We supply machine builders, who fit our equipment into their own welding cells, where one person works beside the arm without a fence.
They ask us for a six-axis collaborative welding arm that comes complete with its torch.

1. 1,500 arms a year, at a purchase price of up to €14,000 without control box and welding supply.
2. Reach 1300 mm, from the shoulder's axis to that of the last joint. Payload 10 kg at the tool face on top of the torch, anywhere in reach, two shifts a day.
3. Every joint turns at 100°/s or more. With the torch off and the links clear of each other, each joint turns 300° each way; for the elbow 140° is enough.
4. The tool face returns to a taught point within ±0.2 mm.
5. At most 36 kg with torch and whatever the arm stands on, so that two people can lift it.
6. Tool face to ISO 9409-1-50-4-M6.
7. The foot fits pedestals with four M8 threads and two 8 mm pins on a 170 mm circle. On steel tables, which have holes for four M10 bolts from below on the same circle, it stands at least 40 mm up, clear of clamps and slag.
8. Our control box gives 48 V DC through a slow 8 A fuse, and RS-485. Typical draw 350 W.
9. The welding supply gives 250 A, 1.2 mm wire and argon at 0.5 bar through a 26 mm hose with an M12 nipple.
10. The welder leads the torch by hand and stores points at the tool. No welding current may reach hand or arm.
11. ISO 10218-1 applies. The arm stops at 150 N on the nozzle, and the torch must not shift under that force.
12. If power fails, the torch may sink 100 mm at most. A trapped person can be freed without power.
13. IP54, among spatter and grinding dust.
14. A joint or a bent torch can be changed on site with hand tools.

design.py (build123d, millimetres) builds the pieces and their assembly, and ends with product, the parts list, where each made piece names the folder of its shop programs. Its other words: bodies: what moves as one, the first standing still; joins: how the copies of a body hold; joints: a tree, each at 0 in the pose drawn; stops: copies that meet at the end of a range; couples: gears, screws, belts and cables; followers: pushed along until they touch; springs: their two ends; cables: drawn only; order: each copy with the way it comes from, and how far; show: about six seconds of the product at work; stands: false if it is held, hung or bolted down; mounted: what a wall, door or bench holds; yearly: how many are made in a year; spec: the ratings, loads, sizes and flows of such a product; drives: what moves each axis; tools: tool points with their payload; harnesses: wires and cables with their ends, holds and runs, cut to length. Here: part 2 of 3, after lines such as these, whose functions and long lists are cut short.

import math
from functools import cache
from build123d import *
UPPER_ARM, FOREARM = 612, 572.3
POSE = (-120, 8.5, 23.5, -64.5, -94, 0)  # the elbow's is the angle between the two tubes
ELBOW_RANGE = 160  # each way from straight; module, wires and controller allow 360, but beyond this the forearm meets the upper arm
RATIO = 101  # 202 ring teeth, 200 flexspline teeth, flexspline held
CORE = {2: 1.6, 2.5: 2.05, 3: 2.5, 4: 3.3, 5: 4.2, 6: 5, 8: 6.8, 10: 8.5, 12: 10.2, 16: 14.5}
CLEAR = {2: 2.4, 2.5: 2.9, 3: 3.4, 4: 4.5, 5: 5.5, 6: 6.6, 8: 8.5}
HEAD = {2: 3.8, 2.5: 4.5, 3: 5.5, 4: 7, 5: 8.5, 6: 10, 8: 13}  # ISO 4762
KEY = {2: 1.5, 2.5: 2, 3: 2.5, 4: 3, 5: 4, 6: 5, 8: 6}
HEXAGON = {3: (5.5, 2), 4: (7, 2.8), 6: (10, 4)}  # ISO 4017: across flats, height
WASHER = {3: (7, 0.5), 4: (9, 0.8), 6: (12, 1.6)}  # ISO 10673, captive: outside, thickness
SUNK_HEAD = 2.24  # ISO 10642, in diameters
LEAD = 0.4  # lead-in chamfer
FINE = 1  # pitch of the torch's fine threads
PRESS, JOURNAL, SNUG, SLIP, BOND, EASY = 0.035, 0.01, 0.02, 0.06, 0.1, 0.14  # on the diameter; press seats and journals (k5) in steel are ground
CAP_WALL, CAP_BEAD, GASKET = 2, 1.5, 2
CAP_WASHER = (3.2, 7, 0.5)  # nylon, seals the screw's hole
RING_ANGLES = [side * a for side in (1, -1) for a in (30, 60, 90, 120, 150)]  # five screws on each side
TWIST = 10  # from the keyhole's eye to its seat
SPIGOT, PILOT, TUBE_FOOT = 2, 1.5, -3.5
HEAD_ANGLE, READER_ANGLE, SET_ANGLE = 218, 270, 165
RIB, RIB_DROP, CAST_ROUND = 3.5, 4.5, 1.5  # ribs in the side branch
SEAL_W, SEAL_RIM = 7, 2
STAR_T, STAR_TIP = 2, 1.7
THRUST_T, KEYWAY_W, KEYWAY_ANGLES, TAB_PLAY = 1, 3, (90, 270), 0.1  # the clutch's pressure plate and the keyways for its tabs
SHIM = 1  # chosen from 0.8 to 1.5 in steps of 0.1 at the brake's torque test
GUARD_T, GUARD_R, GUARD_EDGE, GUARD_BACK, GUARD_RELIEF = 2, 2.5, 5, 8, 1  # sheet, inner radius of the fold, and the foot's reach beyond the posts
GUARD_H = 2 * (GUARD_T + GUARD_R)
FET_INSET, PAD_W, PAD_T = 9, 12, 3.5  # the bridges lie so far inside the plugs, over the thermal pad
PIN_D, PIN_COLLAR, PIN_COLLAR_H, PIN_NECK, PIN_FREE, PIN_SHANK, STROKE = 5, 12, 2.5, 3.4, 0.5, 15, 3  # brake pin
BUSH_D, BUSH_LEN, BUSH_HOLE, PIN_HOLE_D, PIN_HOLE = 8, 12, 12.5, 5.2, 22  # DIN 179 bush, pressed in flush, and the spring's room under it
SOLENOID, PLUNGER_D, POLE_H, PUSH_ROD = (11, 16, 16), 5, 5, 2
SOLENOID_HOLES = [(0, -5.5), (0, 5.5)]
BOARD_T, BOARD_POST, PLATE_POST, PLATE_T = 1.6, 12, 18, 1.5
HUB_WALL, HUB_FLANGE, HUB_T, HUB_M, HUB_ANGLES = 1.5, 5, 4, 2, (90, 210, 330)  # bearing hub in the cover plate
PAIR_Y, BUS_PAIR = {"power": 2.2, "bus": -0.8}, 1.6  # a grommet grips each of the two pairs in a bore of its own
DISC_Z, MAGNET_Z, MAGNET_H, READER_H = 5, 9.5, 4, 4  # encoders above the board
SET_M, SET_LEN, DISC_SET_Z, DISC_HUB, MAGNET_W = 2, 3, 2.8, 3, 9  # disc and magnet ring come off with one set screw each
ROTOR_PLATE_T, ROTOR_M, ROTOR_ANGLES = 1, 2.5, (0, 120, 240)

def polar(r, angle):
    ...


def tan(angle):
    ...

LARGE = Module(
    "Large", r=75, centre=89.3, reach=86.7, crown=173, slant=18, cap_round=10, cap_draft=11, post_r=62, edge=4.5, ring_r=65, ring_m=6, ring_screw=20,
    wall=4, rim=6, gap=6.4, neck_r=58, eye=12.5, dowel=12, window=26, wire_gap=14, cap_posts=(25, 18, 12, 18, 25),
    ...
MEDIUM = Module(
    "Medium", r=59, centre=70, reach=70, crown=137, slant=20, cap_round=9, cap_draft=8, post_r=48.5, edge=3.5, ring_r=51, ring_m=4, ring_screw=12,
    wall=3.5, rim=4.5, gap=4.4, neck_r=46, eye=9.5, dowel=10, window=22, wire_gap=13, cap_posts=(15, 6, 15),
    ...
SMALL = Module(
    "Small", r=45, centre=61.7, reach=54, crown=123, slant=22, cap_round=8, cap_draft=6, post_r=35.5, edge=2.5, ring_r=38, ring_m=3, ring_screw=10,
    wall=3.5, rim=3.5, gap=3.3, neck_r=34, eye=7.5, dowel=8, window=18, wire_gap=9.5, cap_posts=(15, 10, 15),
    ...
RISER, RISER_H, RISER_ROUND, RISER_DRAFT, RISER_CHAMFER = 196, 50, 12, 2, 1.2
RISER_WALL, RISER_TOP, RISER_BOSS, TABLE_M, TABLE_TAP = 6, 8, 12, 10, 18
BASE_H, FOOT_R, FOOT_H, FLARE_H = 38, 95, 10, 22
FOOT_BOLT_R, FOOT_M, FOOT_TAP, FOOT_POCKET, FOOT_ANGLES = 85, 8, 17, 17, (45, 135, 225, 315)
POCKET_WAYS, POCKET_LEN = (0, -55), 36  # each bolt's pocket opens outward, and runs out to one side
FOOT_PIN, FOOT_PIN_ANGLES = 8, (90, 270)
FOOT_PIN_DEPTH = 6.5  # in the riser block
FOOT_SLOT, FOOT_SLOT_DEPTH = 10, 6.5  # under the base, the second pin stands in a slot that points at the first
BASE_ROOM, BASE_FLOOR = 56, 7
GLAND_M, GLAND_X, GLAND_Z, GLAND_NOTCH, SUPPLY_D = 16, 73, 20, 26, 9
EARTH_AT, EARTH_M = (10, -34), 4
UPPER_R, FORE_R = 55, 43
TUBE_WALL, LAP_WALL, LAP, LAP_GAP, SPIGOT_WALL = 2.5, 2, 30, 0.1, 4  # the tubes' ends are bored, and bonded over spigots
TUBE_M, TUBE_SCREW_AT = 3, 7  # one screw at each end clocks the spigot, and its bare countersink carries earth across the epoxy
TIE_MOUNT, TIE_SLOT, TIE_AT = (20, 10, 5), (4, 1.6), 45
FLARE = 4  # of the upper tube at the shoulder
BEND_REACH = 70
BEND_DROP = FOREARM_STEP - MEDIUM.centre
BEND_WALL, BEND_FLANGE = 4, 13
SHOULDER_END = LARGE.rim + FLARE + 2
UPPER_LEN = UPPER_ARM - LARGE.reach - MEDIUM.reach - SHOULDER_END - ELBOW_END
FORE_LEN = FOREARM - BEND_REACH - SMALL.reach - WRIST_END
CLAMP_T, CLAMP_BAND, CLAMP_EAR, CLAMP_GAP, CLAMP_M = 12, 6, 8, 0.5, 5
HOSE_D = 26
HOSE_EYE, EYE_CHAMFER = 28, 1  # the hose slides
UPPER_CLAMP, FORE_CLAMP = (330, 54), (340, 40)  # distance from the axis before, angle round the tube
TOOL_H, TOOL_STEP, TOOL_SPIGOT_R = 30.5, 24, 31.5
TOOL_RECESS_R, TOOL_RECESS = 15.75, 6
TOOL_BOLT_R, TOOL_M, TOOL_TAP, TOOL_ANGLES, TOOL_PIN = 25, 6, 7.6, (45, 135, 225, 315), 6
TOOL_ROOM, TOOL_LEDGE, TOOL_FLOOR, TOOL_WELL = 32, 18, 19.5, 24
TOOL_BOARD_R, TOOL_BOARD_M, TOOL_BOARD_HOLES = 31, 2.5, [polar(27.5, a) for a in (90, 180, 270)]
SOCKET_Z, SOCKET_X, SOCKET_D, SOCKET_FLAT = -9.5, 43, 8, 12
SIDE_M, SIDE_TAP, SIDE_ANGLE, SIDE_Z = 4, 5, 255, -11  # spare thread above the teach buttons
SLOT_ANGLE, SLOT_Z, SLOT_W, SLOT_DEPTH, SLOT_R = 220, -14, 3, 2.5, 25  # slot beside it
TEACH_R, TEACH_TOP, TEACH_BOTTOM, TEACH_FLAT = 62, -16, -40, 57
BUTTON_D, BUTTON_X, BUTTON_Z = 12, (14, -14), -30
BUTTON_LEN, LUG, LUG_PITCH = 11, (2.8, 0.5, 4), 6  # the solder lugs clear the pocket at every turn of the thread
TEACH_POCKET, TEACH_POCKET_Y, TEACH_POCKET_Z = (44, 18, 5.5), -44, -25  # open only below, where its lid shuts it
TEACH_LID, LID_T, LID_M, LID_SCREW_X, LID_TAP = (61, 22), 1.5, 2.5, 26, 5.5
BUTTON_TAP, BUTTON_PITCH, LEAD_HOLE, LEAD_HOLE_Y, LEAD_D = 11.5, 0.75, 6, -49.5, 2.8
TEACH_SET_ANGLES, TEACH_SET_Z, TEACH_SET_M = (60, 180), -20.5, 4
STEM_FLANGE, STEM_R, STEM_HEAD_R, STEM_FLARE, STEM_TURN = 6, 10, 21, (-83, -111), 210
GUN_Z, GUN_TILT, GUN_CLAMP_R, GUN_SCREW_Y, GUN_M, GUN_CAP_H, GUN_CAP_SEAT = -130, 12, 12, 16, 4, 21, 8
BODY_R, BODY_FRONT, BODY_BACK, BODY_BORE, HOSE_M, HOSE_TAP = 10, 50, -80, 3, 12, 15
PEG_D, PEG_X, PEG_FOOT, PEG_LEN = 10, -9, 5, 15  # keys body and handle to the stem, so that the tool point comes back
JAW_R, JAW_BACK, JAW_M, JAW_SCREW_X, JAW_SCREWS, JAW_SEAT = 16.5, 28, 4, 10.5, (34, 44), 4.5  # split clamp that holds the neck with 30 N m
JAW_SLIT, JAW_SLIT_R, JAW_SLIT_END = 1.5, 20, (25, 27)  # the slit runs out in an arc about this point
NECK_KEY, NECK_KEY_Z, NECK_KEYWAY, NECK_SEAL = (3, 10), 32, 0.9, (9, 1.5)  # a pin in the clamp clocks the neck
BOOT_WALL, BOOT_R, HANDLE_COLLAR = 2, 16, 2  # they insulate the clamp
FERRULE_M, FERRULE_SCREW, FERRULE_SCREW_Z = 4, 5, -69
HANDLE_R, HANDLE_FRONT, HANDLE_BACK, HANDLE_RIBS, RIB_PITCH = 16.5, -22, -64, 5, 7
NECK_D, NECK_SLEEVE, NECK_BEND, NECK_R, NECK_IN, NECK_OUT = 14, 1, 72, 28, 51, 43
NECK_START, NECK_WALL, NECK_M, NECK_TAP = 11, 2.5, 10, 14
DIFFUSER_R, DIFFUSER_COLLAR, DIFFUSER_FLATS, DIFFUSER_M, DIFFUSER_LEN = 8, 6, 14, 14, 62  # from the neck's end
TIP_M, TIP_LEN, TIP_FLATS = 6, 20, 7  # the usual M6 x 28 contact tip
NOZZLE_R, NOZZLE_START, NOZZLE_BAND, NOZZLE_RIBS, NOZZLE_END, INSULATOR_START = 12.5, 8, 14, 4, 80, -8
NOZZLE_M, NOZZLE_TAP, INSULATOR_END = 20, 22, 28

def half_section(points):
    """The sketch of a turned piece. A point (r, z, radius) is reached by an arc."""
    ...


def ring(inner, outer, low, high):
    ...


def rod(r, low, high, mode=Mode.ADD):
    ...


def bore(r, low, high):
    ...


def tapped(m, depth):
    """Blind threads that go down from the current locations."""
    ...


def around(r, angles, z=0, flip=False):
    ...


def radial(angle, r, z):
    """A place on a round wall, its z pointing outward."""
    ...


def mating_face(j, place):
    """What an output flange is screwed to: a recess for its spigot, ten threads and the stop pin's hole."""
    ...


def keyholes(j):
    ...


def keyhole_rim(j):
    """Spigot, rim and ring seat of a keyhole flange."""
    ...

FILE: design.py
# ================================================================ base, tubes and elbow bend
def riser_casting(stock=0):
    """A drafted box, open below, with a boss under each bolt and pin."""
    with BuildPart() as hollow:
        with BuildSketch(Plane.XY.offset(-stock)):
            side = RISER - 2 * RISER_WALL + 2 * stock * tan(RISER_DRAFT)
            RectangleRounded(side, side, RISER_ROUND - RISER_WALL)
        extrude(amount=RISER_H - RISER_TOP + stock, taper=RISER_DRAFT)
        with Locations(*around(FOOT_BOLT_R, FOOT_ANGLES, RISER_H / 2 - 2)):
            Cone(RISER_BOSS - 2, RISER_BOSS, RISER_H, mode=Mode.SUBTRACT)
        fillet(hollow.faces().sort_by(Axis.Z)[-1].edges(), 3)
        with Locations(*around(FOOT_BOLT_R, FOOT_PIN_ANGLES, RISER_H - RISER_TOP)):
            add(Solid.revolve(half_section([(0, -4), (FOOT_PIN - 1, -4), (FOOT_PIN + 3, 0, 5), (0, 0)]).face(), 360, Axis.Z), mode=Mode.SUBTRACT)
    with BuildPart() as riser:
        with BuildSketch(Plane.XY.offset(-stock)):
            side = RISER + 2 * stock * tan(RISER_DRAFT)
            RectangleRounded(side, side, RISER_ROUND)
        extrude(amount=RISER_H + 2 * stock, taper=RISER_DRAFT)
        add(hollow.part, mode=Mode.SUBTRACT)
    return riser.part


def make_riser_block():
    with BuildPart() as riser:
        add(riser_casting())
        chamfer(riser.faces().sort_by(Axis.Z)[-1].edges(), RISER_CHAMFER)
        with Locations(*around(FOOT_BOLT_R, FOOT_ANGLES, RISER_H)):
            tapped(FOOT_M, FOOT_TAP)
        with Locations(*around(FOOT_BOLT_R, FOOT_ANGLES, flip=True)):  # bolted from under the table
            tapped(TABLE_M, TABLE_TAP)
        with Locations(*around(FOOT_BOLT_R, FOOT_PIN_ANGLES, RISER_H)):
            bore(FOOT_PIN / 2, -FOOT_PIN_DEPTH, 0)
    return riser.part


def base_profile():
    j = LARGE
    return [(0, 0), (FOOT_R, 0, "c"), (FOOT_R, FOOT_H, "c"), (FOOT_R - 5, FOOT_H + 1), (j.r, FLARE_H + 4, 18), (j.r, BASE_H, "c"),
            (j.neck_r, BASE_H, "c"), (j.neck_r, BASE_H - SPIGOT - 0.5), (BASE_ROOM, BASE_H - SPIGOT - 0.5), (BASE_ROOM, BASE_FLOOR), (0, BASE_FLOOR)]


def make_base():
    with BuildPart() as base:
        revolve(half_section(base_profile()), Axis.Z)
        mating_face(LARGE, Pos(0, 0, BASE_H))
        with BuildSketch(Plane.XY.offset(FOOT_H)):
            for a in FOOT_ANGLES:
                bolt = Vector(polar(FOOT_BOLT_R, a))
                for turn in POCKET_WAYS:
                    SlotCenterPoint(bolt + polar(POCKET_LEN / 2, a + turn), bolt, FOOT_POCKET)
        extrude(amount=BASE_H, mode=Mode.SUBTRACT)
        with Locations(*around(FOOT_BOLT_R, FOOT_ANGLES)):
            bore(CLEAR[FOOT_M] / 2, 0, FOOT_H)
        with Locations(*around(FOOT_BOLT_R, FOOT_PIN_ANGLES)):
            bore(FOOT_PIN / 2, 0, FLARE_H)
        with BuildSketch():
            with PolarLocations(FOOT_BOLT_R, 1, FOOT_PIN_ANGLES[1]):
                SlotOverall(FOOT_SLOT, FOOT_PIN)
        extrude(amount=FOOT_SLOT_DEPTH, mode=Mode.SUBTRACT)
        with Locations(radial(0, GLAND_X, GLAND_Z)):
            bore(GLAND_NOTCH / 2, 0, FOOT_R - GLAND_X)
            bore(GLAND_M / 2, BASE_ROOM - GLAND_X - 2, 0)
        with Locations(EARTH_AT):
            bore(EARTH_M / 2, 0, BASE_FLOOR)
    return base.part


def lap_r(tube_r):
    return tube_r - LAP_WALL - LAP_GAP


def tube_spigot(tube_r, end):
    """The lap that a tube is bonded over, from its shoulder round to its bore."""
    r = lap_r(tube_r)
    return [(tube_r, end), (r, end), (r, end + LAP, "c"), (r - SPIGOT_WALL, end + LAP)]


def spigot_thread(tube_r, end):
    with Locations(radial(180, lap_r(tube_r), end + TUBE_SCREW_AT)):
        bore(TUBE_M / 2, -SPIGOT_WALL - 2, 1)


def shoulder_flange_profile():
    j, lap = LARGE, tube_spigot(UPPER_R, SHOULDER_END)
    spigot = j.neck_r - EASY / 2
    return [(lap[-1][0], -SPIGOT), (spigot, -SPIGOT, "c"), (spigot, 0), (j.branch_r, 0, "c"), (j.branch_r, j.rim - 1), (j.branch_r - 1, j.rim),
            (UPPER_R + FLARE, j.rim), (UPPER_R, j.rim + FLARE, FLARE), *lap]


def make_shoulder_flange():
    j = LARGE
    with BuildPart() as flange:
        revolve(half_section(shoulder_flange_profile()), Axis.Z)
        with Locations(*around(j.ring_r, [*RING_ANGLES, 180])):
            bore(CLEAR[j.ring_m] / 2, 0, j.rim)
        spigot_thread(UPPER_R, SHOULDER_END)
    return flange.part


def tube_end_profile(j, tube_r):
    lap = tube_spigot(tube_r, j.seat_end + 4)
    return [(j.neck_r - 5, -SPIGOT, "c"), *keyhole_rim(j), (j.neck_r, j.mouth), (j.seat_r, j.mouth), (j.seat_r, j.seat_end), (j.branch_r, j.seat_end), (j.branch_r, j.seat_end + 1),
            *lap, (lap[-1][0], j.seat_end + 4), (j.neck_r - 5, j.seat_end + 4, "c")]


def make_tube_end(j, tube_r):
    with BuildPart() as end:
        revolve(half_section(tube_end_profile(j, tube_r)), Axis.Z)
        extrude(keyholes(j), j.rim, mode=Mode.SUBTRACT)
        spigot_thread(tube_r, j.seat_end + 4)
    return end.part


def tube_profile(r, length):
    seat, inner, deep = r - LAP_WALL, r - TUBE_WALL, LAP + 1
    return [(seat, 0, "c"), (r, 0), (r, length), (seat, length, "c"), (seat, length - deep), (inner, length - deep), (inner, deep), (seat, deep)]


def tube_screws(r, length):
    return [radial(180, r, z) for z in (TUBE_SCREW_AT, length - TUBE_SCREW_AT)]


def make_tube(r, length):
    with BuildPart() as tube:
        revolve(half_section(tube_profile(r, length)), Axis.Z)
        with Locations(*tube_screws(r, length)):
            CounterSinkHole(CLEAR[TUBE_M] / 2, SUNK_HEAD * TUBE_M / 2, 2 * TUBE_WALL, 90)
    return tube.part


BEND_MOUTH = Location(Plane((BEND_REACH, 0, -BEND_DROP), x_dir=(0, 0, -1), z_dir=(1, 0, 0)))


@cache
def bend_form(inset):
    """Circles fanned between a tight inner corner and a full outer curve, from the elbow's face to the forearm."""
    r, circles = MEDIUM.branch_r, []
    for angle in range(0, 91, 10):
        c, s = polar(1, angle)
        inner = Vector(BEND_REACH - (BEND_REACH - r) * c, 0, -(BEND_DROP - FORE_R) * s)
        full = 1 + 0.06 * (2 * s * c) ** 2
        outer = Vector(BEND_REACH - (BEND_REACH + r) * c * full, 0, -(BEND_DROP + FORE_R) * s * full)
        across = inner - outer
        circles.append(Wire.make_circle(across.length / 2 - inset, Plane((inner + outer) / 2, x_dir=across, z_dir=across.cross(Vector(0, 1, 0)))))
    return Solid.make_loft(circles)


@cache
def bend_room():
    with BuildPart() as room:
        add(bend_form(BEND_WALL))
        split(bisect_by=Plane.XY.offset(-BEND_FLANGE), keep=Keep.BOTTOM)
        split(bisect_by=Plane.YZ.offset(BEND_REACH - 5), keep=Keep.BOTTOM)
        fillet(room.faces().filter_by(GeomType.PLANE).edges(), CAST_ROUND)
        rod(MEDIUM.neck_r - 2, -BEND_FLANGE - 1, 5)
        with Locations(BEND_MOUTH):
            rod(FORE_R - TUBE_WALL - BEND_WALL, -6, LAP + 5)
    return room.part


def make_elbow_bend():
    with BuildPart() as bend:
        add(bend_form(0))
        with Locations(BEND_MOUTH):
            add(Solid.revolve(half_section([(0, 0), (lap_r(FORE_R), 0), (lap_r(FORE_R), LAP, "c"), (0, LAP)]).face(), 360, Axis.Z))
            spigot_thread(FORE_R, 0)
        add(bend_room(), mode=Mode.SUBTRACT)
        mating_face(MEDIUM, Pos())
    return bend.part


def clamp_sizes(r):
    """The hose's distance from the tube's axis, and the places of the three screws."""
    eye = r + 2 * CLAMP_BAND + HOSE_D / 2 + 17
    return eye, (-r - CLAMP_BAND - 6, r + CLAMP_BAND + 8.5, eye + HOSE_EYE / 2 + CLAMP_BAND + 4)


def clamp_blank(r):
    eye, screws = clamp_sizes(r)
    with BuildPart() as blank:
        with BuildSketch(Plane.XY.offset(-CLAMP_T / 2)):
            with Locations(((screws[0] + screws[2]) / 2, 0)):
                RectangleRounded(screws[2] - screws[0] + 12, 2 * CLAMP_EAR, 1.5)
            for x, hole, band in ((0, r, CLAMP_BAND), (eye, HOSE_EYE / 2, CLAMP_BAND - 1)):
                with Locations((x, 0)):
                    Circle(hole + band)
                    Circle(hole, mode=Mode.SUBTRACT)
            with Locations((0, CLAMP_GAP)):
                Rectangle(4 * eye, eye, align=(Align.CENTER, Align.MAX), mode=Mode.SUBTRACT)
        extrude(amount=CLAMP_T)
    return blank.part


def make_clamp_half(r, threaded):
    eye, screws = clamp_sizes(r)
    with BuildPart() as half:
        add(clamp_blank(r))
        with Locations(*[Pos(eye, 0, 0) * Rot(a, 0, 0) * Pos(0, 0, (CLAMP_T - EYE_CHAMFER) / 2) for a in (0, 180)]):
            Cone(HOSE_EYE / 2, HOSE_EYE / 2 + EYE_CHAMFER, EYE_CHAMFER, mode=Mode.SUBTRACT)
        with Locations(*[Pos(x, 0, 0) * Rot(-90, 0, 0) for x in screws]):
            bore((CLAMP_M if threaded else CLEAR[CLAMP_M]) / 2, 0, CLAMP_EAR)
    return half.part


# ================================================================ tool flange, teach ring and torch
def tool_flange_profile():
    j = SMALL
    return [(0, TOOL_RECESS - TOOL_H), (TOOL_RECESS_R, TOOL_RECESS - TOOL_H), (TOOL_RECESS_R, -TOOL_H, "c"), (TOOL_SPIGOT_R, -TOOL_H, "c"), (TOOL_SPIGOT_R, -TOOL_STEP),
            (j.branch_r - 1.5, -TOOL_STEP), (j.branch_r, 1.5 - TOOL_STEP), (j.branch_r, 0, "c"), (j.neck_r, 0, "c"), (j.neck_r, -SPIGOT - 0.5), (TOOL_ROOM, -SPIGOT - 0.5),
            (TOOL_ROOM, -TOOL_LEDGE), (TOOL_WELL, -TOOL_LEDGE), (TOOL_WELL, -TOOL_FLOOR), (0, -TOOL_FLOOR)]


def make_tool_flange():
    with BuildPart() as flange:
        revolve(half_section(tool_flange_profile()), Axis.Z)
        mating_face(SMALL, Pos())
        with Locations(*around(TOOL_BOLT_R, TOOL_ANGLES, -TOOL_H, flip=True)):
            tapped(TOOL_M, TOOL_TAP)
        with Locations((TOOL_BOLT_R, 0, -TOOL_H)):
            bore(TOOL_PIN / 2, 0, TOOL_PIN)
        with Locations(*around(TOOL_BOLT_R, (0, *TOOL_ANGLES), LEAD / 2 - TOOL_H)):
            Cone(TOOL_M / 2 + LEAD, TOOL_M / 2, LEAD, mode=Mode.SUBTRACT)
        with Locations(*[(x, y, -TOOL_LEDGE) for x, y in TOOL_BOARD_HOLES]):
            tapped(TOOL_BOARD_M, 5.2)
        with Locations(radial(0, SOCKET_X, SOCKET_Z)):
            bore(SOCKET_D / 2, TOOL_ROOM - SOCKET_X - 2, 0)
            Box(SOCKET_FLAT, SMALL.r, 2, align=(Align.CENTER, Align.CENTER, Align.MIN), mode=Mode.SUBTRACT)
        with Locations(radial(SIDE_ANGLE, SMALL.branch_r, SIDE_Z)):
            tapped(SIDE_M, SIDE_TAP)
        with Locations(polar(SMALL.branch_r + SLOT_R - SLOT_DEPTH, SLOT_ANGLE)):
            bore(SLOT_R, SLOT_Z, SLOT_Z + SLOT_W)
    return flange.part


def make_tool_board():
    with BuildPart() as board:
        with BuildSketch():
            Circle(TOOL_BOARD_R)
            with Locations(*TOOL_BOARD_HOLES):
                Circle(1.35, mode=Mode.SUBTRACT)
        extrude(amount=BOARD_T)
    return board.part


def teach_ring_profile():
    hole, seat = TOOL_SPIGOT_R + 0.3, SMALL.branch_r + EASY / 2
    return [(hole, TEACH_BOTTOM, "c"), (TEACH_R - 2, TEACH_BOTTOM), (TEACH_R, TEACH_BOTTOM + 2), (TEACH_R, TEACH_TOP - 2), (TEACH_R - 2, TEACH_TOP),
            (seat, TEACH_TOP, "c"), (seat, -TOOL_STEP), (hole, -TOOL_STEP, "c")]


BUTTONS = [Pos(x, -TEACH_FLAT, BUTTON_Z) * Rot(90, 0, 0) for x in BUTTON_X]
LID_SCREWS = [(side * LID_SCREW_X, TEACH_POCKET_Y) for side in (1, -1)]


def make_teach_ring():
    with BuildPart() as teach:
        revolve(half_section(teach_ring_profile()), Axis.Z)
        split(bisect_by=Plane.XZ.offset(TEACH_FLAT), keep=Keep.BOTTOM)
        with BuildSketch(Plane.XY.offset(TEACH_POCKET_Z)):
            with Locations((0, TEACH_POCKET_Y)):
                RectangleRounded(*TEACH_POCKET)
        extrude(amount=TEACH_BOTTOM - TEACH_POCKET_Z, mode=Mode.SUBTRACT)
        with BuildSketch(Plane.XY.offset(TEACH_BOTTOM)):
            with Locations((0, TEACH_POCKET_Y)):
                SlotOverall(*TEACH_LID)
        extrude(amount=LID_T, mode=Mode.SUBTRACT)
        with Locations(*[Pos(x, y, TEACH_BOTTOM + LID_T) * Rot(180, 0, 0) for x, y in LID_SCREWS]):
            tapped(LID_M, LID_TAP)
        with Locations((0, LEAD_HOLE_Y)):
            bore(LEAD_HOLE / 2, TEACH_POCKET_Z, TEACH_TOP)
        with Locations(*BUTTONS):
            bore(BUTTON_D / 2, -BUTTON_TAP, 0)
            bore((BUTTON_D - BUTTON_PITCH) / 2, -BUTTON_TAP - 1.6 * BUTTON_PITCH, 0)
        with Locations(*[radial(a, TEACH_R, TEACH_SET_Z) for a in TEACH_SET_ANGLES]):
            bore(TEACH_SET_M / 2, SMALL.branch_r - TEACH_R - 1, 1)
    return teach.part


def make_teach_lid():
    with BuildPart() as lid:
        with BuildSketch():
            with Locations((0, TEACH_POCKET_Y)):
                SlotOverall(*(size - 0.4 for size in TEACH_LID))
            with Locations(*LID_SCREWS):
                Circle(CLEAR[LID_M] / 2, mode=Mode.SUBTRACT)
        extrude(amount=LID_T)
    return lid.part


GUN = Pos(0, 0, GUN_Z) * Rot(0, -GUN_TILT, 0)  # on the stem: x runs along the gun


def stem_profile():
    face, spigot = -TOOL_H - STEM_FLANGE, TOOL_RECESS_R - SLIP / 2
    start, end = STEM_FLARE
    waist = ((STEM_R + STEM_HEAD_R) / 2, (start + end) / 2)
    sweep = ((start - end) ** 2 + (STEM_HEAD_R - STEM_R) ** 2) / (4 * (STEM_HEAD_R - STEM_R))
    return [(0, GUN_Z - 5), (STEM_HEAD_R, GUN_Z - 5), (STEM_HEAD_R, end), (*waist, -sweep), (STEM_R, start, sweep), (STEM_R, face - 6), (STEM_R + 6, face, 6),
            (TOOL_SPIGOT_R, face), (TOOL_SPIGOT_R, -TOOL_H), (spigot, -TOOL_H), (spigot, 5 - TOOL_H, "c"), (0, 5 - TOOL_H)]


def gun_seat():
    with Locations(Rot(0, 90, 0)):
        bore(GUN_CLAMP_R, -30, 30)


def make_torch_stem():
    with BuildPart() as stem:
        revolve(half_section(stem_profile()), Axis.Z)
        with Locations(*around(TOOL_BOLT_R, [a - STEM_TURN for a in TOOL_ANGLES], -TOOL_H - STEM_FLANGE)):
            bore(CLEAR[TOOL_M] / 2, 0, STEM_FLANGE)
        with Locations((*polar(TOOL_BOLT_R, -STEM_TURN), -TOOL_H)):
            bore((TOOL_PIN + BOND) / 2, -STEM_FLANGE, 0)
        split(bisect_by=Plane(GUN).offset(CLAMP_GAP), keep=Keep.TOP)
        with Locations(GUN):
            gun_seat()
            with Locations(*around(GUN_SCREW_Y, (90, 270), CLAMP_GAP, flip=True)):
                tapped(GUN_M, 9)
            with Locations((PEG_X, 0)):
                bore(PEG_D / 2, 0, PEG_FOOT + PEG_LEN + 0.5)
    return stem.part


def torch_clamp_profile():
    return [(0, -GUN_CAP_H), (STEM_HEAD_R - 10, -GUN_CAP_H), (STEM_HEAD_R, 10 - GUN_CAP_H, -10), (STEM_HEAD_R, -CLAMP_GAP), (0, -CLAMP_GAP)]


def make_torch_clamp():
    with BuildPart() as clamp:
        revolve(half_section(torch_clamp_profile()), Axis.Z)
        gun_seat()
        with Locations((0, GUN_SCREW_Y), (0, -GUN_SCREW_Y)):
            bore(CLEAR[GUN_M] / 2, -GUN_CAP_H, 0)
            bore(HEAD[GUN_M] / 2 + 0.25, -GUN_CAP_H, -GUN_CAP_SEAT)
    return clamp.part


PEG = radial(180, PEG_FOOT, PEG_X)  # in the gun's body, whose z runs along the gun
KEY_PIN = radial(180, NECK_D / 2 - NECK_KEYWAY + 0.1, NECK_KEY_Z)
JAW_SEATS = [Pos(JAW_SCREW_X, JAW_SEAT, z) * Rot(-90, 0, 0) for z in JAW_SCREWS]


def gun_body_profile():
    r, socket, core, floor = BODY_R - SLIP / 2, (NECK_D + SLIP) / 2, CORE[HOSE_M] / 2, BODY_BACK + HOSE_TAP + 3
    gland, seat = NECK_SEAL[0] / 2 + NECK_SEAL[1], NECK_START - 0.8 * NECK_SEAL[1]
    return [(core, BODY_BACK), (r, BODY_BACK, "c"), (r, JAW_BACK), (JAW_R, JAW_BACK), (JAW_R, BODY_FRONT, "c"), (socket, BODY_FRONT, "c"),
            (socket, NECK_START), (gland, NECK_START), (gland, seat), (BODY_BORE, seat), (BODY_BORE, floor), (core, floor)]


def make_gun_body():
    """The hose's nipple screws into its back, with current, gas and wire. Two screws draw its slit head shut round the neck, which takes the current there."""
    with BuildPart() as body:
        revolve(half_section(gun_body_profile()), Axis.Z)
        bore(HOSE_M / 2, BODY_BACK, BODY_BACK + HOSE_TAP)
        with Locations(PEG):
            bore(PEG_D / 2, 0, PEG_LEN)
        with Locations(KEY_PIN):
            bore(NECK_KEY[0] / 2, 0, JAW_R)
        with BuildSketch(Plane.XZ):
            SlotCenterPoint((JAW_SLIT_END[0], BODY_FRONT), JAW_SLIT_END, 2 * JAW_SLIT_R)
        extrude(amount=JAW_SLIT / 2, both=True, mode=Mode.SUBTRACT)
        with Locations(*JAW_SEATS):
            bore(HEAD[JAW_M] / 2 + 0.25, 0, JAW_R)
            bore(CLEAR[JAW_M] / 2, -JAW_SEAT, 0)
            bore(JAW_M / 2, -JAW_SEAT - JAW_R, 0)
    return body.part


def gun_handle_profile():
    middle = (HANDLE_BACK + HANDLE_FRONT) / 2
    grooves = [p for k in range(HANDLE_RIBS) for z in [middle + RIB_PITCH * (k - (HANDLE_RIBS - 1) / 2)]
               for p in ((HANDLE_R, z - 1.5), (HANDLE_R - 2, z - 1.5), (HANDLE_R - 2, z + 1.5), (HANDLE_R, z + 1.5))]
    return [(BODY_R, BODY_BACK, "c"), (GUN_CLAMP_R, BODY_BACK, "c"), (GUN_CLAMP_R, HANDLE_BACK), (HANDLE_R, HANDLE_BACK, "c"), *grooves, (HANDLE_R, HANDLE_FRONT, "c"),
            (GUN_CLAMP_R, HANDLE_FRONT), (GUN_CLAMP_R, JAW_BACK - HANDLE_COLLAR), (BOOT_R - LEAD, JAW_BACK - HANDLE_COLLAR), (BOOT_R - LEAD, JAW_BACK), (BODY_R, JAW_BACK, "c")]


def make_gun_handle():  # insulates the gun from the arm; the clamp squeezes its thin end onto the body
    with BuildPart() as handle:
        revolve(half_section(gun_handle_profile()), Axis.Z)
        with Locations(PEG):
            bore(PEG_D / 2, 0, PEG_LEN)
    return handle.part


def make_neck_boot():  # stretched over the live clamp, as far as the handle's collar; drawn forward along the neck, it bares the two screws
    back, front, outer, hole = JAW_BACK - HANDLE_COLLAR, BODY_FRONT + BOOT_WALL, JAW_R + BOOT_WALL, NECK_D / 2 + NECK_SLEEVE
    with BuildPart() as boot:
        revolve(half_section([(BOOT_R, back), (outer, back), (outer, BODY_FRONT), (JAW_R, front, -BOOT_WALL), (hole, front), (hole, BODY_FRONT), (BOOT_R, BODY_FRONT)]), Axis.Z)
    return boot.part


def gun_peg_profile():
    r = (PEG_D - SNUG) / 2
    return [(0, 0), (r, 0, "c"), (r, PEG_LEN, "c"), (0, PEG_LEN)]


def make_gun_peg():
    with BuildPart() as peg:
        revolve(half_section(gun_peg_profile()), Axis.Z)
    return peg.part


def hose_ferrule_profile():
    end, seat = BODY_BACK - 10, GUN_CLAMP_R + BOND / 2
    return [(HOSE_D / 2 + 0.5, end), (HANDLE_R - 1, end, "c"), (HANDLE_R - 1, HANDLE_BACK, "c"), (seat, HANDLE_BACK, "c"), (seat, BODY_BACK), (HOSE_D / 2 + 0.5, BODY_BACK)]


def make_hose_ferrule():
    with BuildPart() as ferrule:
        revolve(half_section(hose_ferrule_profile()), Axis.Z)
        with Locations(radial(0, GUN_CLAMP_R, FERRULE_SCREW_Z)):
            bore(FERRULE_M / 2, -1, FERRULE_SCREW)
    return ferrule.part


NECK_END = Pos(NECK_IN, 0, -NECK_R) * Rot(0, NECK_BEND, 0) * Pos(NECK_OUT, 0, NECK_R) * Rot(0, 90, 0)


def bent_tube(start, inner, outer):
    with BuildPart() as tube:
        with BuildLine(Plane.XZ):
            Line((start, 0), (NECK_IN, 0))
            arc = JernArc((NECK_IN, 0), (1, 0), NECK_R, -NECK_BEND)
            Line(arc @ 1, arc @ 1 + (arc % 1) * NECK_OUT)
        with BuildSketch(Plane.YZ.offset(start)):
            Circle(outer)
            Circle(inner, mode=Mode.SUBTRACT)
        sweep()
    return tube.part


def make_torch_neck():  # half-hard tube; a bent neck is changed with the gun on the arm, and its keyway brings the tool point back
    with BuildPart() as neck:
        add(bent_tube(NECK_START, NECK_D / 2 - NECK_WALL, NECK_D / 2))
        with Locations(NECK_END):
            bore(NECK_M / 2, -NECK_TAP, 0)
        with BuildSketch(Plane.XY.offset(NECK_D / 2)):
            SlotCenterPoint((NECK_START, 0), (NECK_KEY_Z + 1, 0), NECK_KEY[0] + SNUG)
        extrude(amount=-NECK_KEYWAY, mode=Mode.SUBTRACT)
    return neck.part


def make_neck_sleeve():  # insulates the neck, by which a hand leads the torch
    with BuildPart() as sleeve:
        add(bent_tube(BODY_FRONT, NECK_D / 2, NECK_D / 2 + NECK_SLEEVE))
    return sleeve.part


# ================================================================ the torch's wear parts, bought as stock spares
def spanner_flats(across, low, high):
    with Locations((0, 0, low)):
        with PolarLocations(across / 2, 2):
            Box(across, 2 * across, high - low, align=(Align.MIN, Align.CENTER, Align.MIN), mode=Mode.SUBTRACT)


def make_gas_diffuser():
    nipple, seat, relief = NECK_M / 2, DIFFUSER_M / 2, DIFFUSER_COLLAR + 2
    with BuildPart() as diffuser:
        revolve(half_section([(2.5, -2 - NECK_M), (nipple, -2 - NECK_M, "c"), (nipple, -2), (nipple - 0.8, -2), (nipple - 0.8, 0), (DIFFUSER_R, 0), (DIFFUSER_R, DIFFUSER_COLLAR), (seat - 0.8, DIFFUSER_COLLAR),
                              (seat - 0.8, relief), (seat, relief), (seat, INSULATOR_END, "c"), (6, INSULATOR_END), (6, DIFFUSER_LEN, "c"), (2.5, DIFFUSER_LEN)]), Axis.Z)
        spanner_flats(DIFFUSER_FLATS, 0, DIFFUSER_COLLAR)
        bore(TIP_M / 2, DIFFUSER_LEN - 9, DIFFUSER_LEN)
        with Locations(*[radial(a, 6, DIFFUSER_LEN - 11.5) for a in (0, 90, 180, 270)]):
            bore(1, -5, 1)
    return diffuser.part


def make_contact_tip():  # for 1.2 mm wire
    back = -2 - TIP_M
    with BuildPart() as tip:
        revolve(half_section([(0.7, back + 0.8), (1.5, back), (TIP_M / 2, back, "c"), (TIP_M / 2, -2), (2.3, -2), (2.3, 0), (4, 0), (4, TIP_LEN - 6), (2.5, TIP_LEN), (0.7, TIP_LEN)]), Axis.Z)
        spanner_flats(TIP_FLATS, 1, 7)
    return tip.part


def make_nozzle_insulator():  # covers the diffuser and keeps the nozzle dead
    mouth, seat, relief = DIFFUSER_R + 0.3, NOZZLE_M / 2, NOZZLE_START + 2
    with BuildPart() as insulator:
        revolve(half_section([(mouth, INSULATOR_START), (mouth + 1.2, INSULATOR_START), (NOZZLE_R, NOZZLE_START - 3), (NOZZLE_R, NOZZLE_START), (seat - 0.8, NOZZLE_START), (seat - 0.8, relief),
                              (seat, relief), (seat, INSULATOR_END, "c"), (DIFFUSER_M / 2, INSULATOR_END), (DIFFUSER_M / 2, DIFFUSER_COLLAR), (mouth, DIFFUSER_COLLAR)]), Axis.Z)
    return insulator.part


def make_gas_nozzle():
    core, band = (NOZZLE_M - FINE) / 2, NOZZLE_START + NOZZLE_BAND
    with BuildPart() as nozzle:
        revolve(half_section([(core, NOZZLE_START), (NOZZLE_R + 0.5, NOZZLE_START, "c"), (NOZZLE_R + 0.5, band, "c"), (NOZZLE_R, band), (NOZZLE_R, NOZZLE_END, "c"), (core, NOZZLE_END, "c")]), Axis.Z)
        with Locations(*[(0, 0, NOZZLE_START + NOZZLE_BAND * k / NOZZLE_RIBS) for k in range(1, NOZZLE_RIBS)]):
            Torus(NOZZLE_R + 0.7, 0.7, mode=Mode.SUBTRACT)
        bore(NOZZLE_M / 2, NOZZLE_START, NOZZLE_START + NOZZLE_TAP)
    return nozzle.part


# ================================================================ standard parts
def hexagon(flats, z=0):
    with BuildSketch(Plane.XY.offset(z)) as sketch:
        RegularPolygon(flats / 2, 6, major_radius=False)
    return sketch.sketch


def make_socket_screw(m, length):
    with BuildPart() as screw:
        revolve(half_section([(0, -length), (m / 2, -length, "c"), (m / 2, 0), (HEAD[m] / 2, 0), (HEAD[m] / 2, m, "c"), (0, m)]), Axis.Z)
        extrude(hexagon(KEY[m], m), -0.55 * m, mode=Mode.SUBTRACT)
    return screw.part


def make_hexagon_screw(m, length):
    wide, thick = WASHER[m]
    with BuildPart() as screw:
        revolve(half_section([(0, thick - length), (m / 2, thick - length, "c"), (m / 2, 0), (wide / 2, 0), (wide / 2, thick), (0, thick)]), Axis.Z)
        extrude(hexagon(HEXAGON[m][0], thick), HEXAGON[m][1])
    return screw.part

def make_countersunk_screw(m, length):
    head = SUNK_HEAD * m / 2
    with BuildPart() as screw:
        revolve(half_section([(0, -length), (m / 2, -length, "c"), (m / 2, m / 2 - head), (head, 0), (0, 0)]), Axis.Z)
        extrude(hexagon(KEY[m] - 0.5), -0.4 * m, mode=Mode.SUBTRACT)
    return screw.part


def make_o_ring(inside, cord):
    with BuildPart() as seal:
        Torus((inside + cord) / 2, cord / 2)
    return seal.part


def make_set_screw(m, length):
    with BuildPart() as screw:
        revolve(half_section([(0, -length), (m / 2, -length, "c"), (m / 2, 0), (0, 0)]), Axis.Z)
        extrude(hexagon(m / 2), -min(2.5, length / 2), mode=Mode.SUBTRACT)
    return screw.part


def make_dowel(d, length):
    with BuildPart() as pin:
        revolve(half_section([(0, 0), (d / 2, 0, "c"), (d / 2, length, "c"), (0, length)]), Axis.Z)
    return pin.part


def make_washer(inside, outside, thick):
    with BuildPart() as washer:
        revolve(half_section(ring(inside / 2, outside / 2, 0, thick)), Axis.Z)
    return washer.part


def standoff_stud(length):
    return 6 + GUARD_T * (length == BOARD_POST - GUARD_T)


def standoff_thread(length):
    return min(length - 1, 7)


def make_standoff(length):
    with BuildPart() as standoff:
        extrude(hexagon(5), length)
        rod(1.5, -standoff_stud(length), 0)
        bore(1.5, length - standoff_thread(length), length)
    return standoff.part


def make_tie_mount():
    """Its foam tape follows the tube's bore."""
    long, wide, high = TIE_MOUNT
    with BuildPart() as mount:
        Box(long, wide, 4)
        Box(8, wide - 4, 2 * high)
        with Locations((0, 0, 2 + TIE_SLOT[1] / 2)):
            Box(TIE_SLOT[0], wide, TIE_SLOT[1], mode=Mode.SUBTRACT)
        with Locations(Pos(0, 0, FORE_R - TUBE_WALL) * Rot(0, 90, 0)):
            Cylinder(FORE_R - TUBE_WALL, 2 * long, mode=Mode.INTERSECT)
    return mount.part


def make_cable_gland():  # its contact spring closes round the cable's screen, and its thread is left bare in the base
    with BuildPart() as gland:
        rod(GLAND_M / 2, -6, 0)
        extrude(hexagon(18), 5)
        extrude(hexagon(18, 7), 8)
        revolve(half_section([(0, 5), (7.5, 5), (7.5, 7), (8.8, 7), (8.8, 17), (6, 21), (0, 21)]), Axis.Z)
        bore(SUPPLY_D / 2, -6, 21)
    return gland.part


def make_tool_socket():
    with BuildPart() as socket:
        rod(SOCKET_D / 2, -9, 8)
        rod(5, 0, 2)
        with PolarLocations(2, 7):
            bore(0.35, 4, 8)
        bore(0.35, 4, 8)
    return socket.part


def make_tool_plug():  # its coupling nut is drawn in one with it
    with BuildPart() as plug:
        rod(5, 2.5, 17)
        with Locations(Pos(0, 0, 12) * Rot(90, 0, 0)):
            rod(3.5, 0, 14)
        bore(SOCKET_D / 2, 2.5, 8)
    return plug.part


def make_button():
    with BuildPart() as button:
        revolve(half_section([(0, -BUTTON_LEN), (BUTTON_D / 2, -BUTTON_LEN), (BUTTON_D / 2, 0), (8, 0), (8, 2, "c"), (6, 2), (6, 4), (0, 6, -10)]), Axis.Z)
        with Locations((0, LUG_PITCH / 2, -BUTTON_LEN), (0, -LUG_PITCH / 2, -BUTTON_LEN)):
            Box(*LUG, align=(Align.CENTER, Align.CENTER, Align.MAX))
    return button.part


# ================================================================ the arm in its pose
FOOT = Pos(0, 0, RISER_H) * Rot(0, 0, 90)  # the cable leaves at the back
O1 = FOOT * Pos(0, 0, BASE_H)  # O: a joint's output flange, J: its housing
J1 = Pos(0, 0, RISER_H + BASE_H) * Rot(0, 0, POSE[0])
O2 = J1 * LARGE.branch
J2 = O2 * Rot(0, 0, POSE[1])
J3 = J2 * Pos(UPPER_ARM, 0, LARGE.centre - MEDIUM.centre) * Rot(0, 0, 180)
O3 = J3 * Rot(0, 0, POSE[2])
J4 = O3 * Pos(FOREARM, 0, SMALL.centre - BEND_DROP) * Rot(0, 180, 0)
O4 = J4 * Rot(0, 0, POSE[3])
J5 = O4 * SMALL.branch.inverse()
O5 = J5 * Rot(0, 0, POSE[4])
J6 = O5 * SMALL.branch.inverse()
O6 = J6 * Rot(0, 0, POSE[5])
STEM = O6 * Rot(0, 0, STEM_TURN)
TORCH = STEM * GUN
UPPER_RING = J2 * Pos(UPPER_CLAMP[0], 0, LARGE.centre) * Rot(0, 90, 0) * Rot(0, 0, UPPER_CLAMP[1])
FORE_RING = O3 * Pos(FORE_CLAMP[0], 0, -BEND_DROP) * Rot(0, 90, 0) * Rot(0, 0, FORE_CLAMP[1])

# name, module, housing's place and link, output's place and link
AXES = [("base", LARGE, J1, "turret", O1, "foot"), ("shoulder", LARGE, J2, "upper arm", O2, "turret"), ("elbow", MEDIUM, J3, "upper arm", O3, "forearm"),
        ("wrist 1", SMALL, J4, "forearm", O4, "wrist link"), ("wrist 2", SMALL, J5, "wrist link", O5, "hand link"), ("wrist 3", SMALL, J6, "hand link", O6, "tool")]
LINKS = ["foot", "turret", "upper arm", "forearm", "wrist link", "hand link", "tool"]

places, bodies, parts, tie_mounts, grommets = {}, {link: [] for link in LINKS}, {}, {}, []
joins, joints, couples, followers, drives, springs, stops, order = [], [], [], [], [], [], [], []


def at(place, x=0, y=0, z=0):
    return [round(v, 4) for v in (place * Pos(x, y, z)).position]


def way(place, x=0, y=0, z=1):
    return [round(v, 7) for v in (place * Pos(x, y, z)).position - place.position]


def put(name, place, body):
    places.setdefault(name, []).append(place)
    copy = f"{name}-{len(places[name])}"
    bodies.setdefault(body, []).append(copy)
    return copy


def put_all(name, frame, spots, body):
    return [put(name, frame * spot, body) for spot in spots]


def step(copies, frame=None, side=1, travel=60, **more):
    move = {"from": way(frame, z=side), "travel": travel} if frame is not None else {}
    return {"put": [copies] if isinstance(copies, str) else copies, **move, **more}


def twisted_on(group, face, side):
    """Lowered over the screws, which stand half a turn loose, and twisted against the stop pin; an open torque spanner then tightens them through the gap."""
    return step("@" + group, face, side, 40, turn={"at": at(face), "axis": way(face), "angle": -side * TWIST})


def stop_pin(j, face, host, body):
    pin = put(f"Stop pin {j.ring_m}x{j.dowel}", face * Pos(-j.ring_r, 0, -j.dowel_depth), body)
    joins.append([pin, host, "press"])  # m6 in H7, with retaining compound
    return step(pin, face, 1, 20)


def screw_ring(j, face, host, body):
    screws = put_all(f"Hexagon screw M{j.ring_m}x{j.ring_screw}", face, [Rot(0, 0, a) * Pos(j.ring_r, 0, j.rim) * Rot(0, 0, 30) for a in RING_ANGLES], body)
    return [stop_pin(j, face, host, body), step(screws, face, 1, 25)]


def sealing_rings(j, frame, body):
    """The slit PTFE ring is sprung round the screw gap; the rubber ring is stretched over it, and really waits on the barrel from before the mating."""
    return [step(put(f"{j.name} {name}", frame, body), in_place="opened") for name in ("sliding ring", "flat ring")]


def joint_module(k):
    """Places one joint's pieces and gives the steps in which it is built."""
    axis, j, J, fixed, O, out = AXES[k]
    spin, brake, push = axis + " rotor", axis + " brake pin", axis + " plunger"
    c = parts[axis] = {}

    def own(name, body, z=0, frame=J):
        c[name] = put(f"{j.name} {name}", frame * Pos(0, 0, z), body)
        return c[name]

    def bearing(name, z, turns, stands):
        return [own(name + " inner ring", turns, z), own(name + " outer ring", stands, z)]

    def set_screw(r, z, body):
        spot = J * radial(SET_ANGLE, r + SET_LEN, z)
        return step(put(f"Set screw M{SET_M}x{SET_LEN}", spot, body), spot, 1, 10)

    pin_at, reader_at = J * Rot(0, 0, j.brake_angle) * Pos(j.pin_r, 0), J * Rot(0, 0, READER_ANGLE)
    plate_top, clamp_z = j.plate_z + PLATE_T, j.rotor_z - ROTOR_PLATE_T
    spring, pin = put("Brake spring", pin_at * Pos(0, 0, j.deck - PIN_HOLE), fixed), put("Brake pin", pin_at * Pos(0, 0, j.deck), brake)
    solenoid, plunger = put("Brake solenoid", pin_at * Pos(0, 0, j.board_top), fixed), put("Solenoid plunger", pin_at * Pos(0, 0, j.board_top), push)
    steps = [
        step(own("housing", fixed)),
        step(bush := put("Pin bush", pin_at * Pos(0, 0, j.deck), fixed), J),
        step([own("stator", fixed), own("windings", fixed)], J, -1, 110),
        step(rear := bearing("bearing", j.rear_z, spin, fixed), J, -1, 110), step(own("snap ring", fixed, j.rear_z), J, -1, 110),
        {"group": spin, "steps": [
            step(own("motor shaft", spin)), step(own("rotor hub", spin), J, -1, 110), step(own("rotor", spin), J, -1, 110), step(own("rotor plate", spin, clamp_z), J, -1, 80),
            step(put_all("Socket screw M2.5x6", J, around(j.rotor_screw_r, ROTOR_ANGLES, clamp_z, flip=True), spin), J, -1, 20)]},
        step("@" + spin, J, -1, 140),  # a sleeve through the lip backs the bearing's inner ring
        step(own("clutch collar", spin), J),  # the shaft's free end stands on the anvil, as for the wave generator and the front bearing
        {"group": axis + " seal", "steps": [step(own("seal plate", fixed)), step(own("shaft seal", fixed, j.ledge + SEAL_RIM - 1 - SEAL_W), J, -1, 20)]},
        step(f"@{axis} seal", J, -1, 70),
        step([own("gear outer ring", fixed), own("flexspline", fixed), own("toothed ring", out, frame=O), own("wave generator", spin)], J, -1, 70),
        step(put_all(f"Socket screw M{j.gear_m}x{j.gear_screw}", J, around(j.gear_bolt_r, j.gear_angles, j.race_z, flip=True), fixed), J, -1),
        step(front := bearing("bearing", j.front_z, spin, out), J, -1, 20),
        {"group": axis + " output", "steps": [step(own("output flange", out, frame=O)), step(own("cable tube", out, frame=O), J, -1, 150), step(own("bearing spring", out, j.spring_z), J, 1, 150)]},
        step(f"@{axis} output", J, -1, 150),
        step(put_all(f"Socket screw M{j.gear_m}x{j.spline_screw}", O, around(j.spline_bolt_r, j.gear_angles, j.head_z, flip=True), out), J, -1, 30),
        step(own("star guard", fixed, j.deck), J),
        step(put_all(f"Standoff M3x{BOARD_POST - GUARD_T}", J, around(j.post_r, (j.post_angles[0], j.post_angles[-1]), j.deck + GUARD_T), fixed), J),
        step(put_all(f"Standoff M3x{BOARD_POST}", J, around(j.post_r, j.post_angles[1:-1], j.deck), fixed), J),
        step(own("star wheel", axis + " star", j.star_z), J), step(own("pressure plate", spin, j.thrust_z), J), step(own("clutch spring", spin, j.thrust_z + THRUST_T), J),
        step(own("shim ring", spin, j.clip_z - SHIM), J), step(own("circlip", spin, j.clip_z), J),
        step(spring, J), step(pin, J),
        *([step(own("thermal pad", fixed, j.deck + GUARD_H, J * Pos(j.plug_x - FET_INSET, 0)), J)] if j.pad else []),
        {"group": axis + " board", "steps": [
            step(own("drive board", fixed, j.board_z)), step([solenoid, plunger], J, 1, 20),
            step(put_all("Socket screw M2x5", pin_at, [Pos(x, y, j.board_z) * Rot(180, 0, 0) for x, y in SOLENOID_HOLES], fixed), J, -1, 15),
            step([own("encoder head", fixed, j.board_top, J * Rot(0, 0, HEAD_ANGLE)), own("encoder disc", spin, j.board_top)], J, 1, 30)]},
        step(f"@{axis} board", J),
        set_screw(j.shaft_r, j.board_top + DISC_SET_Z, spin),
        step(put_all(f"Standoff M3x{PLATE_POST}", J, around(j.post_r, j.post_angles, j.board_top), fixed), J),
        step(own("encoder shim", out, j.shoulder_z), J), step(own("magnet ring", out, j.board_top + MAGNET_Z), J),
        set_screw(j.journal_r, j.board_top + MAGNET_Z + MAGNET_H / 2, out),
        {"group": axis + " cover", "steps": [
            step(own("bearing hub", fixed, j.plate_z)), step(steady := bearing("tube bearing", j.plate_z - j.tube_bearing[2], out, fixed), J, -1, 15),
            step(own("cover plate", fixed, j.plate_z), J, -1, 15), step(put_all("Socket screw M2x5", J, [Pos(x, y, j.plate_z) * Rot(180, 0, 0) for x, y in j.hub_screws], fixed), J, -1, 15),
            step(own("ring reader", fixed, j.plate_z, reader_at), J, -1, 10), step(put_all("Socket screw M2x5", reader_at, [Pos(x, y, plate_top) for x, y in j.reader_holes], fixed), J, 1, 15)]},
        step(f"@{axis} cover", J),
        step([put(f"Standoff M3x{h}", J * Pos(x, y, plate_top), fixed) for (x, y), h in zip(j.posts, j.cap_posts)], J),
        step(top := put(f"{j.name} grommet", J * Pos(0, 0, plate_top + HUB_T), fixed), J, 1, 10), step(foot := put(f"{j.name} grommet", J * Pos(0, 0, TUBE_FOOT) * Rot(0, 180, 0), out), J, -1, 10)]
    grommets.append({lane: {"cover": {"by": top, "at": at(J, 0, y, plate_top + HUB_T - 1), "along": way(J)}, "flange": {"by": foot, "at": at(J, 0, y, TUBE_FOOT + 1), "along": way(J)}}
                     for lane, y in PAIR_Y.items()})
    if j.pad:
        joins.append([c["thermal pad"], c["star guard"], "glue"])  # by its own tack
    joins.extend([[c[a], c[b], how] for a, b, how in (
        ("stator", "housing", "glue"), ("rotor", "rotor hub", "glue"), ("rotor hub", "motor shaft", "press"), ("wave generator", "motor shaft", "press"),
        ("clutch collar", "motor shaft", "press"), ("seal plate", "housing", "glue"), ("shaft seal", "seal plate", "press"),
        ("cable tube", "output flange", "glue"), ("encoder head", "drive board", "solder"))])
    joins.extend([a, c[b], "press"] for a, b in ((rear[0], "motor shaft"), (front[0], "motor shaft"), (steady[1], "bearing hub"), (bush, "housing"), (top, "bearing hub"), (foot, "cable tube")))

    sense = 1 if fixed == LINKS[k] else -1
    middle, half = (180, ELBOW_RANGE) if axis == "elbow" else (0, 360)
    joints.extend([
        {"name": axis, "type": "hinge", "on": LINKS[k], "moves": LINKS[k + 1], "at": at(J, z=j.race_z), "axis": way(J), "range": [middle - half - POSE[k], middle + half - POSE[k]]},
        {"name": spin, "type": "hinge", "on": fixed, "moves": spin, "at": at(J, z=j.roof), "axis": way(J)},
        {"name": axis + " clutch", "type": "hinge", "on": spin, "moves": axis + " star", "at": at(J, z=j.star_z + STAR_T / 2), "axis": way(J), "holds_by": [c["pressure plate"], c["star wheel"]]},
        *({"name": name, "type": "slide", "on": fixed, "moves": body, "at": at(pin_at, z=z), "axis": way(J), "range": [0, STROKE]}  # 0: the solenoid is on
          for name, body, z in ((axis + " brake", push, j.board_top + POLE_H), (brake, brake, j.deck)))])
    followers.append({"joint": brake, "between": [pin, plunger], "toward": 1})
    couples.append({"follows": spin, "drive": axis, "ratio": sense * RATIO, "between": [c["wave generator"], c["toothed ring" if sense > 0 else "flexspline"]], "unit": True})
    drives.extend([{"joint": axis, "by": [c["stator"], c["rotor"]], "rated": j.rated, "peak": j.peak, "speed": j.speed, "brake": True},
                   {"joint": axis + " brake", "by": [solenoid, plunger], "rated": 2, "peak": 2.4, "speed": 100}])
    springs.append({"copy": spring, "from": [fixed, at(pin_at, z=j.deck - PIN_HOLE)], "to": [brake, at(pin_at, z=j.deck - PIN_SHANK)]})
    stops.extend([{"joint": axis + " brake", "at": 0, "between": [plunger, solenoid]}, {"joint": brake, "at": STROKE, "between": [pin, solenoid]}])
    return steps


def arm_tube(name, r, length, start, ends, body, mounts_at):
    """A tube gets its tie mounts and wires while it is open, and is then bonded and screwed to the spigots of its two ends."""
    tube = put(name, start, body)
    screws = put_all("Tube screw M3x6", start, tube_screws(r, length), body)
    spots = [start * radial(mounts_at, r - TUBE_WALL, z) * Rot(0, 180, 0) for z in (TIE_AT, length - TIE_AT)]
    mounts = [put("Tie mount", spot, body) for spot in spots]
    tie_mounts[body] = list(zip(mounts, spots))
    joins.extend([tube, end, "glue"] for end in (*ends, *mounts))
    return [step(tube), *(step(mount, path=[way(spot, z=8), way(start, z=side * 2 * TIE_AT)]) for mount, spot, side in zip(mounts, spots, (-1, 1))),
            step(ends[0], start, -1), step(ends[1], start), step(screws, start * radial(180, r, 0), 1, 15)]


def hose_clamp(arm, r, frame, body):
    across = frame * Rot(-90, 0, 0)
    strap, saddle = put(arm + " clamp strap", frame, body), put(arm + " clamp saddle", frame * Rot(180, 0, 0), body)
    screws = put_all("Socket screw M5x16", across, [Pos(x, 0, CLAMP_EAR) for x in clamp_sizes(r)[1]], body)
    joins.extend([half, arm + " tube-1", "clamp"] for half in (strap, saddle))
    return [step(saddle, path=[way(across, z=-r - 10), way(across, 4 * r, 0, 0)]), step(strap, across, 1, r + 10), step(screws, across, 1, 30)]


# All but the earth and tube screws have a locking patch: M8 20 N m, M6 and M5 8, M4 3, M3 1.3 (1.8 in the gears), neck clamp 4 (12.9), hose clamps 1, ferrule 0.5, caps 0.4, encoders 0.05.
# "glue" is retaining compound in round seats, sealant under the seal plates and the teach lid, cyanoacrylate under the brake buttons, epoxy in the tubes, and tape on gaskets and tie mounts.
built = [joint_module(k) for k in range(6)]
housings = [parts[axis[0]]["housing"] for axis in AXES]

riser, base = put("Riser block", Rot(0, 0, 90), "foot"), put("Base", FOOT, "foot")
foot_pins = put_all("Foot pin 8x12", FOOT, around(FOOT_BOLT_R, FOOT_PIN_ANGLES, -FOOT_PIN_DEPTH), "foot")
joins += [[pin, riser, "press"] for pin in foot_pins]
GLAND = FOOT * radial(0, GLAND_X, GLAND_Z)
order += [step(riser), step(foot_pins, FOOT), step(base, FOOT), step(put_all("Socket screw M8x25", FOOT, around(FOOT_BOLT_R, FOOT_ANGLES, FOOT_H), "foot"), FOOT),
          step(put("Cable gland", GLAND * Rot(0, 0, 30), "foot"), GLAND), step(put("Earth screw M4x6", FOOT * Pos(*EARTH_AT, BASE_FLOOR + 0.8), "foot"), FOOT)]
for k, host in ((0, base), (1, housings[0])):
    axis, j, J, fixed, O, out = AXES[k]
    order += [*screw_ring(j, O, host, out), {"group": axis + " joint", "steps": built[k]}, twisted_on(axis + " joint", O, 1), *sealing_rings(j, J, fixed)]

SHOULDER_FACE, ELBOW_FACE, WRIST_FACE = J2 * LARGE.branch, J3 * MEDIUM.branch, J4 * SMALL.branch
ends = put("Shoulder flange", SHOULDER_FACE, "upper arm"), put("Upper tube end", ELBOW_FACE, "upper arm")
order += [stop_pin(LARGE, SHOULDER_FACE, housings[1], "upper arm"),
          {"group": "upper tube", "steps": arm_tube("Upper tube", UPPER_R, UPPER_LEN, SHOULDER_FACE * Pos(0, 0, SHOULDER_END), ends, "upper arm", 180)},
          step("@upper tube", SHOULDER_FACE),
          *[step(put_all(name, SHOULDER_FACE, around(LARGE.ring_r, RING_ANGLES, LARGE.rim + z), "upper arm"), SHOULDER_FACE, 1, 25) for name, z in (("Washer M6", 0), ("Socket screw M6x20", WASHER[6][1]))],
          {"group": "elbow joint", "steps": built[2] + screw_ring(MEDIUM, ELBOW_FACE, housings[2], "upper arm")}, twisted_on("elbow joint", ELBOW_FACE, -1),
          *sealing_rings(MEDIUM, ELBOW_FACE, "upper arm")]
ends = put("Elbow bend", O3, "forearm"), put("Forearm tube end", WRIST_FACE, "forearm")
order += [{"group": "forearm tube", "steps": [*arm_tube("Forearm tube", FORE_R, FORE_LEN, O3 * BEND_MOUTH, ends, "forearm", 0), *screw_ring(MEDIUM, O3, ends[0], "forearm")]},
          twisted_on("forearm tube", O3, -1), *sealing_rings(MEDIUM, J3, "upper arm")]
for k, face, seat, seat_link in ((3, WRIST_FACE, WRIST_FACE, "forearm"), (4, O4, J4, "forearm"), (5, O5, J5, "wrist link")):
    axis, j, J, fixed, O, out = AXES[k]
    order += [{"group": axis + " joint", "steps": built[k] + screw_ring(j, face, housings[k], fixed)}, twisted_on(axis + " joint", face, -1), *sealing_rings(j, seat, seat_link)]

SOCKET = O6 * radial(0, SOCKET_X, SOCKET_Z)
flange = put("Tool flange", O6, "tool")
order += [{"group": "tool flange", "steps": [
    step(flange), step(put("Tool board", O6 * Pos(0, 0, -TOOL_LEDGE), "tool"), O6),
    step(put_all("Socket screw M2.5x6", O6, [Pos(x, y, BOARD_T - TOOL_LEDGE) for x, y in TOOL_BOARD_HOLES], "tool"), O6),
    step(put("Tool socket", SOCKET, "tool"), SOCKET), *screw_ring(SMALL, O6, flange, "tool")]},
    twisted_on("tool flange", O6, -1), *sealing_rings(SMALL, J6, "hand link")]
for axis, j, J, fixed, O, out in AXES:
    gasket, seats = put(f"{j.name} cap gasket", J * Location(j.rim_plane) * Pos(GASKET / 2 * tan(j.slant), 0), fixed), [Pos(x, y, z + CAP_WALL) for (x, y), z in zip(j.posts, j.cap_seats)]
    joins.append([gasket, parts[axis]["housing"], "glue"])  # self-adhesive
    cap, release = put(f"{j.name} cap", J, fixed), put("Brake button", J * Pos(*polar(j.pin_r, j.brake_angle), j.release_z), fixed)
    joins.append([release, cap, "glue"])
    order += [step(gasket, J), {"group": axis + " cap", "steps": [step(cap), step(release, J, 1, 20)]}, step(f"@{axis} cap", J), step(put_all("Cap washer", J, seats, fixed), J, 1, 25),
              step(put_all("Socket screw M3x6", J * Pos(0, 0, CAP_WASHER[2]), seats, fixed), J, 1, 25)]

BARREL, NOSE = TORCH * Rot(0, 90, 0), TORCH * NECK_END
teach, stem, clamp = put("Teach ring", O6, "tool"), put("Torch stem", STEM, "tool"), put("Torch clamp", TORCH, "tool")
buttons = [put(name, O6 * spot, "tool") for name, spot in zip(("Black button", "Red button"), BUTTONS)]
body, handle, ferrule, neck = put("Gun body", BARREL, "tool"), put("Gun handle", BARREL, "tool"), put("Hose ferrule", BARREL, "tool"), put("Torch neck", TORCH, "tool")
sleeve, insulator, nozzle = put("Neck sleeve", TORCH, "tool"), put("Nozzle insulator", NOSE, "tool"), put("Gas nozzle", NOSE, "tool")
key_pin, boot = put("Key pin 3x10", BARREL * KEY_PIN, "tool"), put("Neck boot", BARREL, "tool")
tool_pin, plug = put("Tool pin 6x10", O6 * Pos(TOOL_BOLT_R, 0, -TOOL_H - STEM_FLANGE), "tool"), put("Tool plug", SOCKET, "tool")
lid, lead_grommet = put("Teach lid", O6 * Pos(0, 0, TEACH_BOTTOM), "tool"), put("Lead grommet", O6 * Pos(0, LEAD_HOLE_Y, TEACH_TOP), "tool")
joins += [[lid, teach, "glue"], [lead_grommet, teach, "press"], [tool_pin, stem, "glue"], [sleeve, neck, "glue"], [clamp, handle, "clamp"], [stem, handle, "clamp"],
          [key_pin, body, "press"], [body, neck, "clamp"], [boot, body, "press"]]
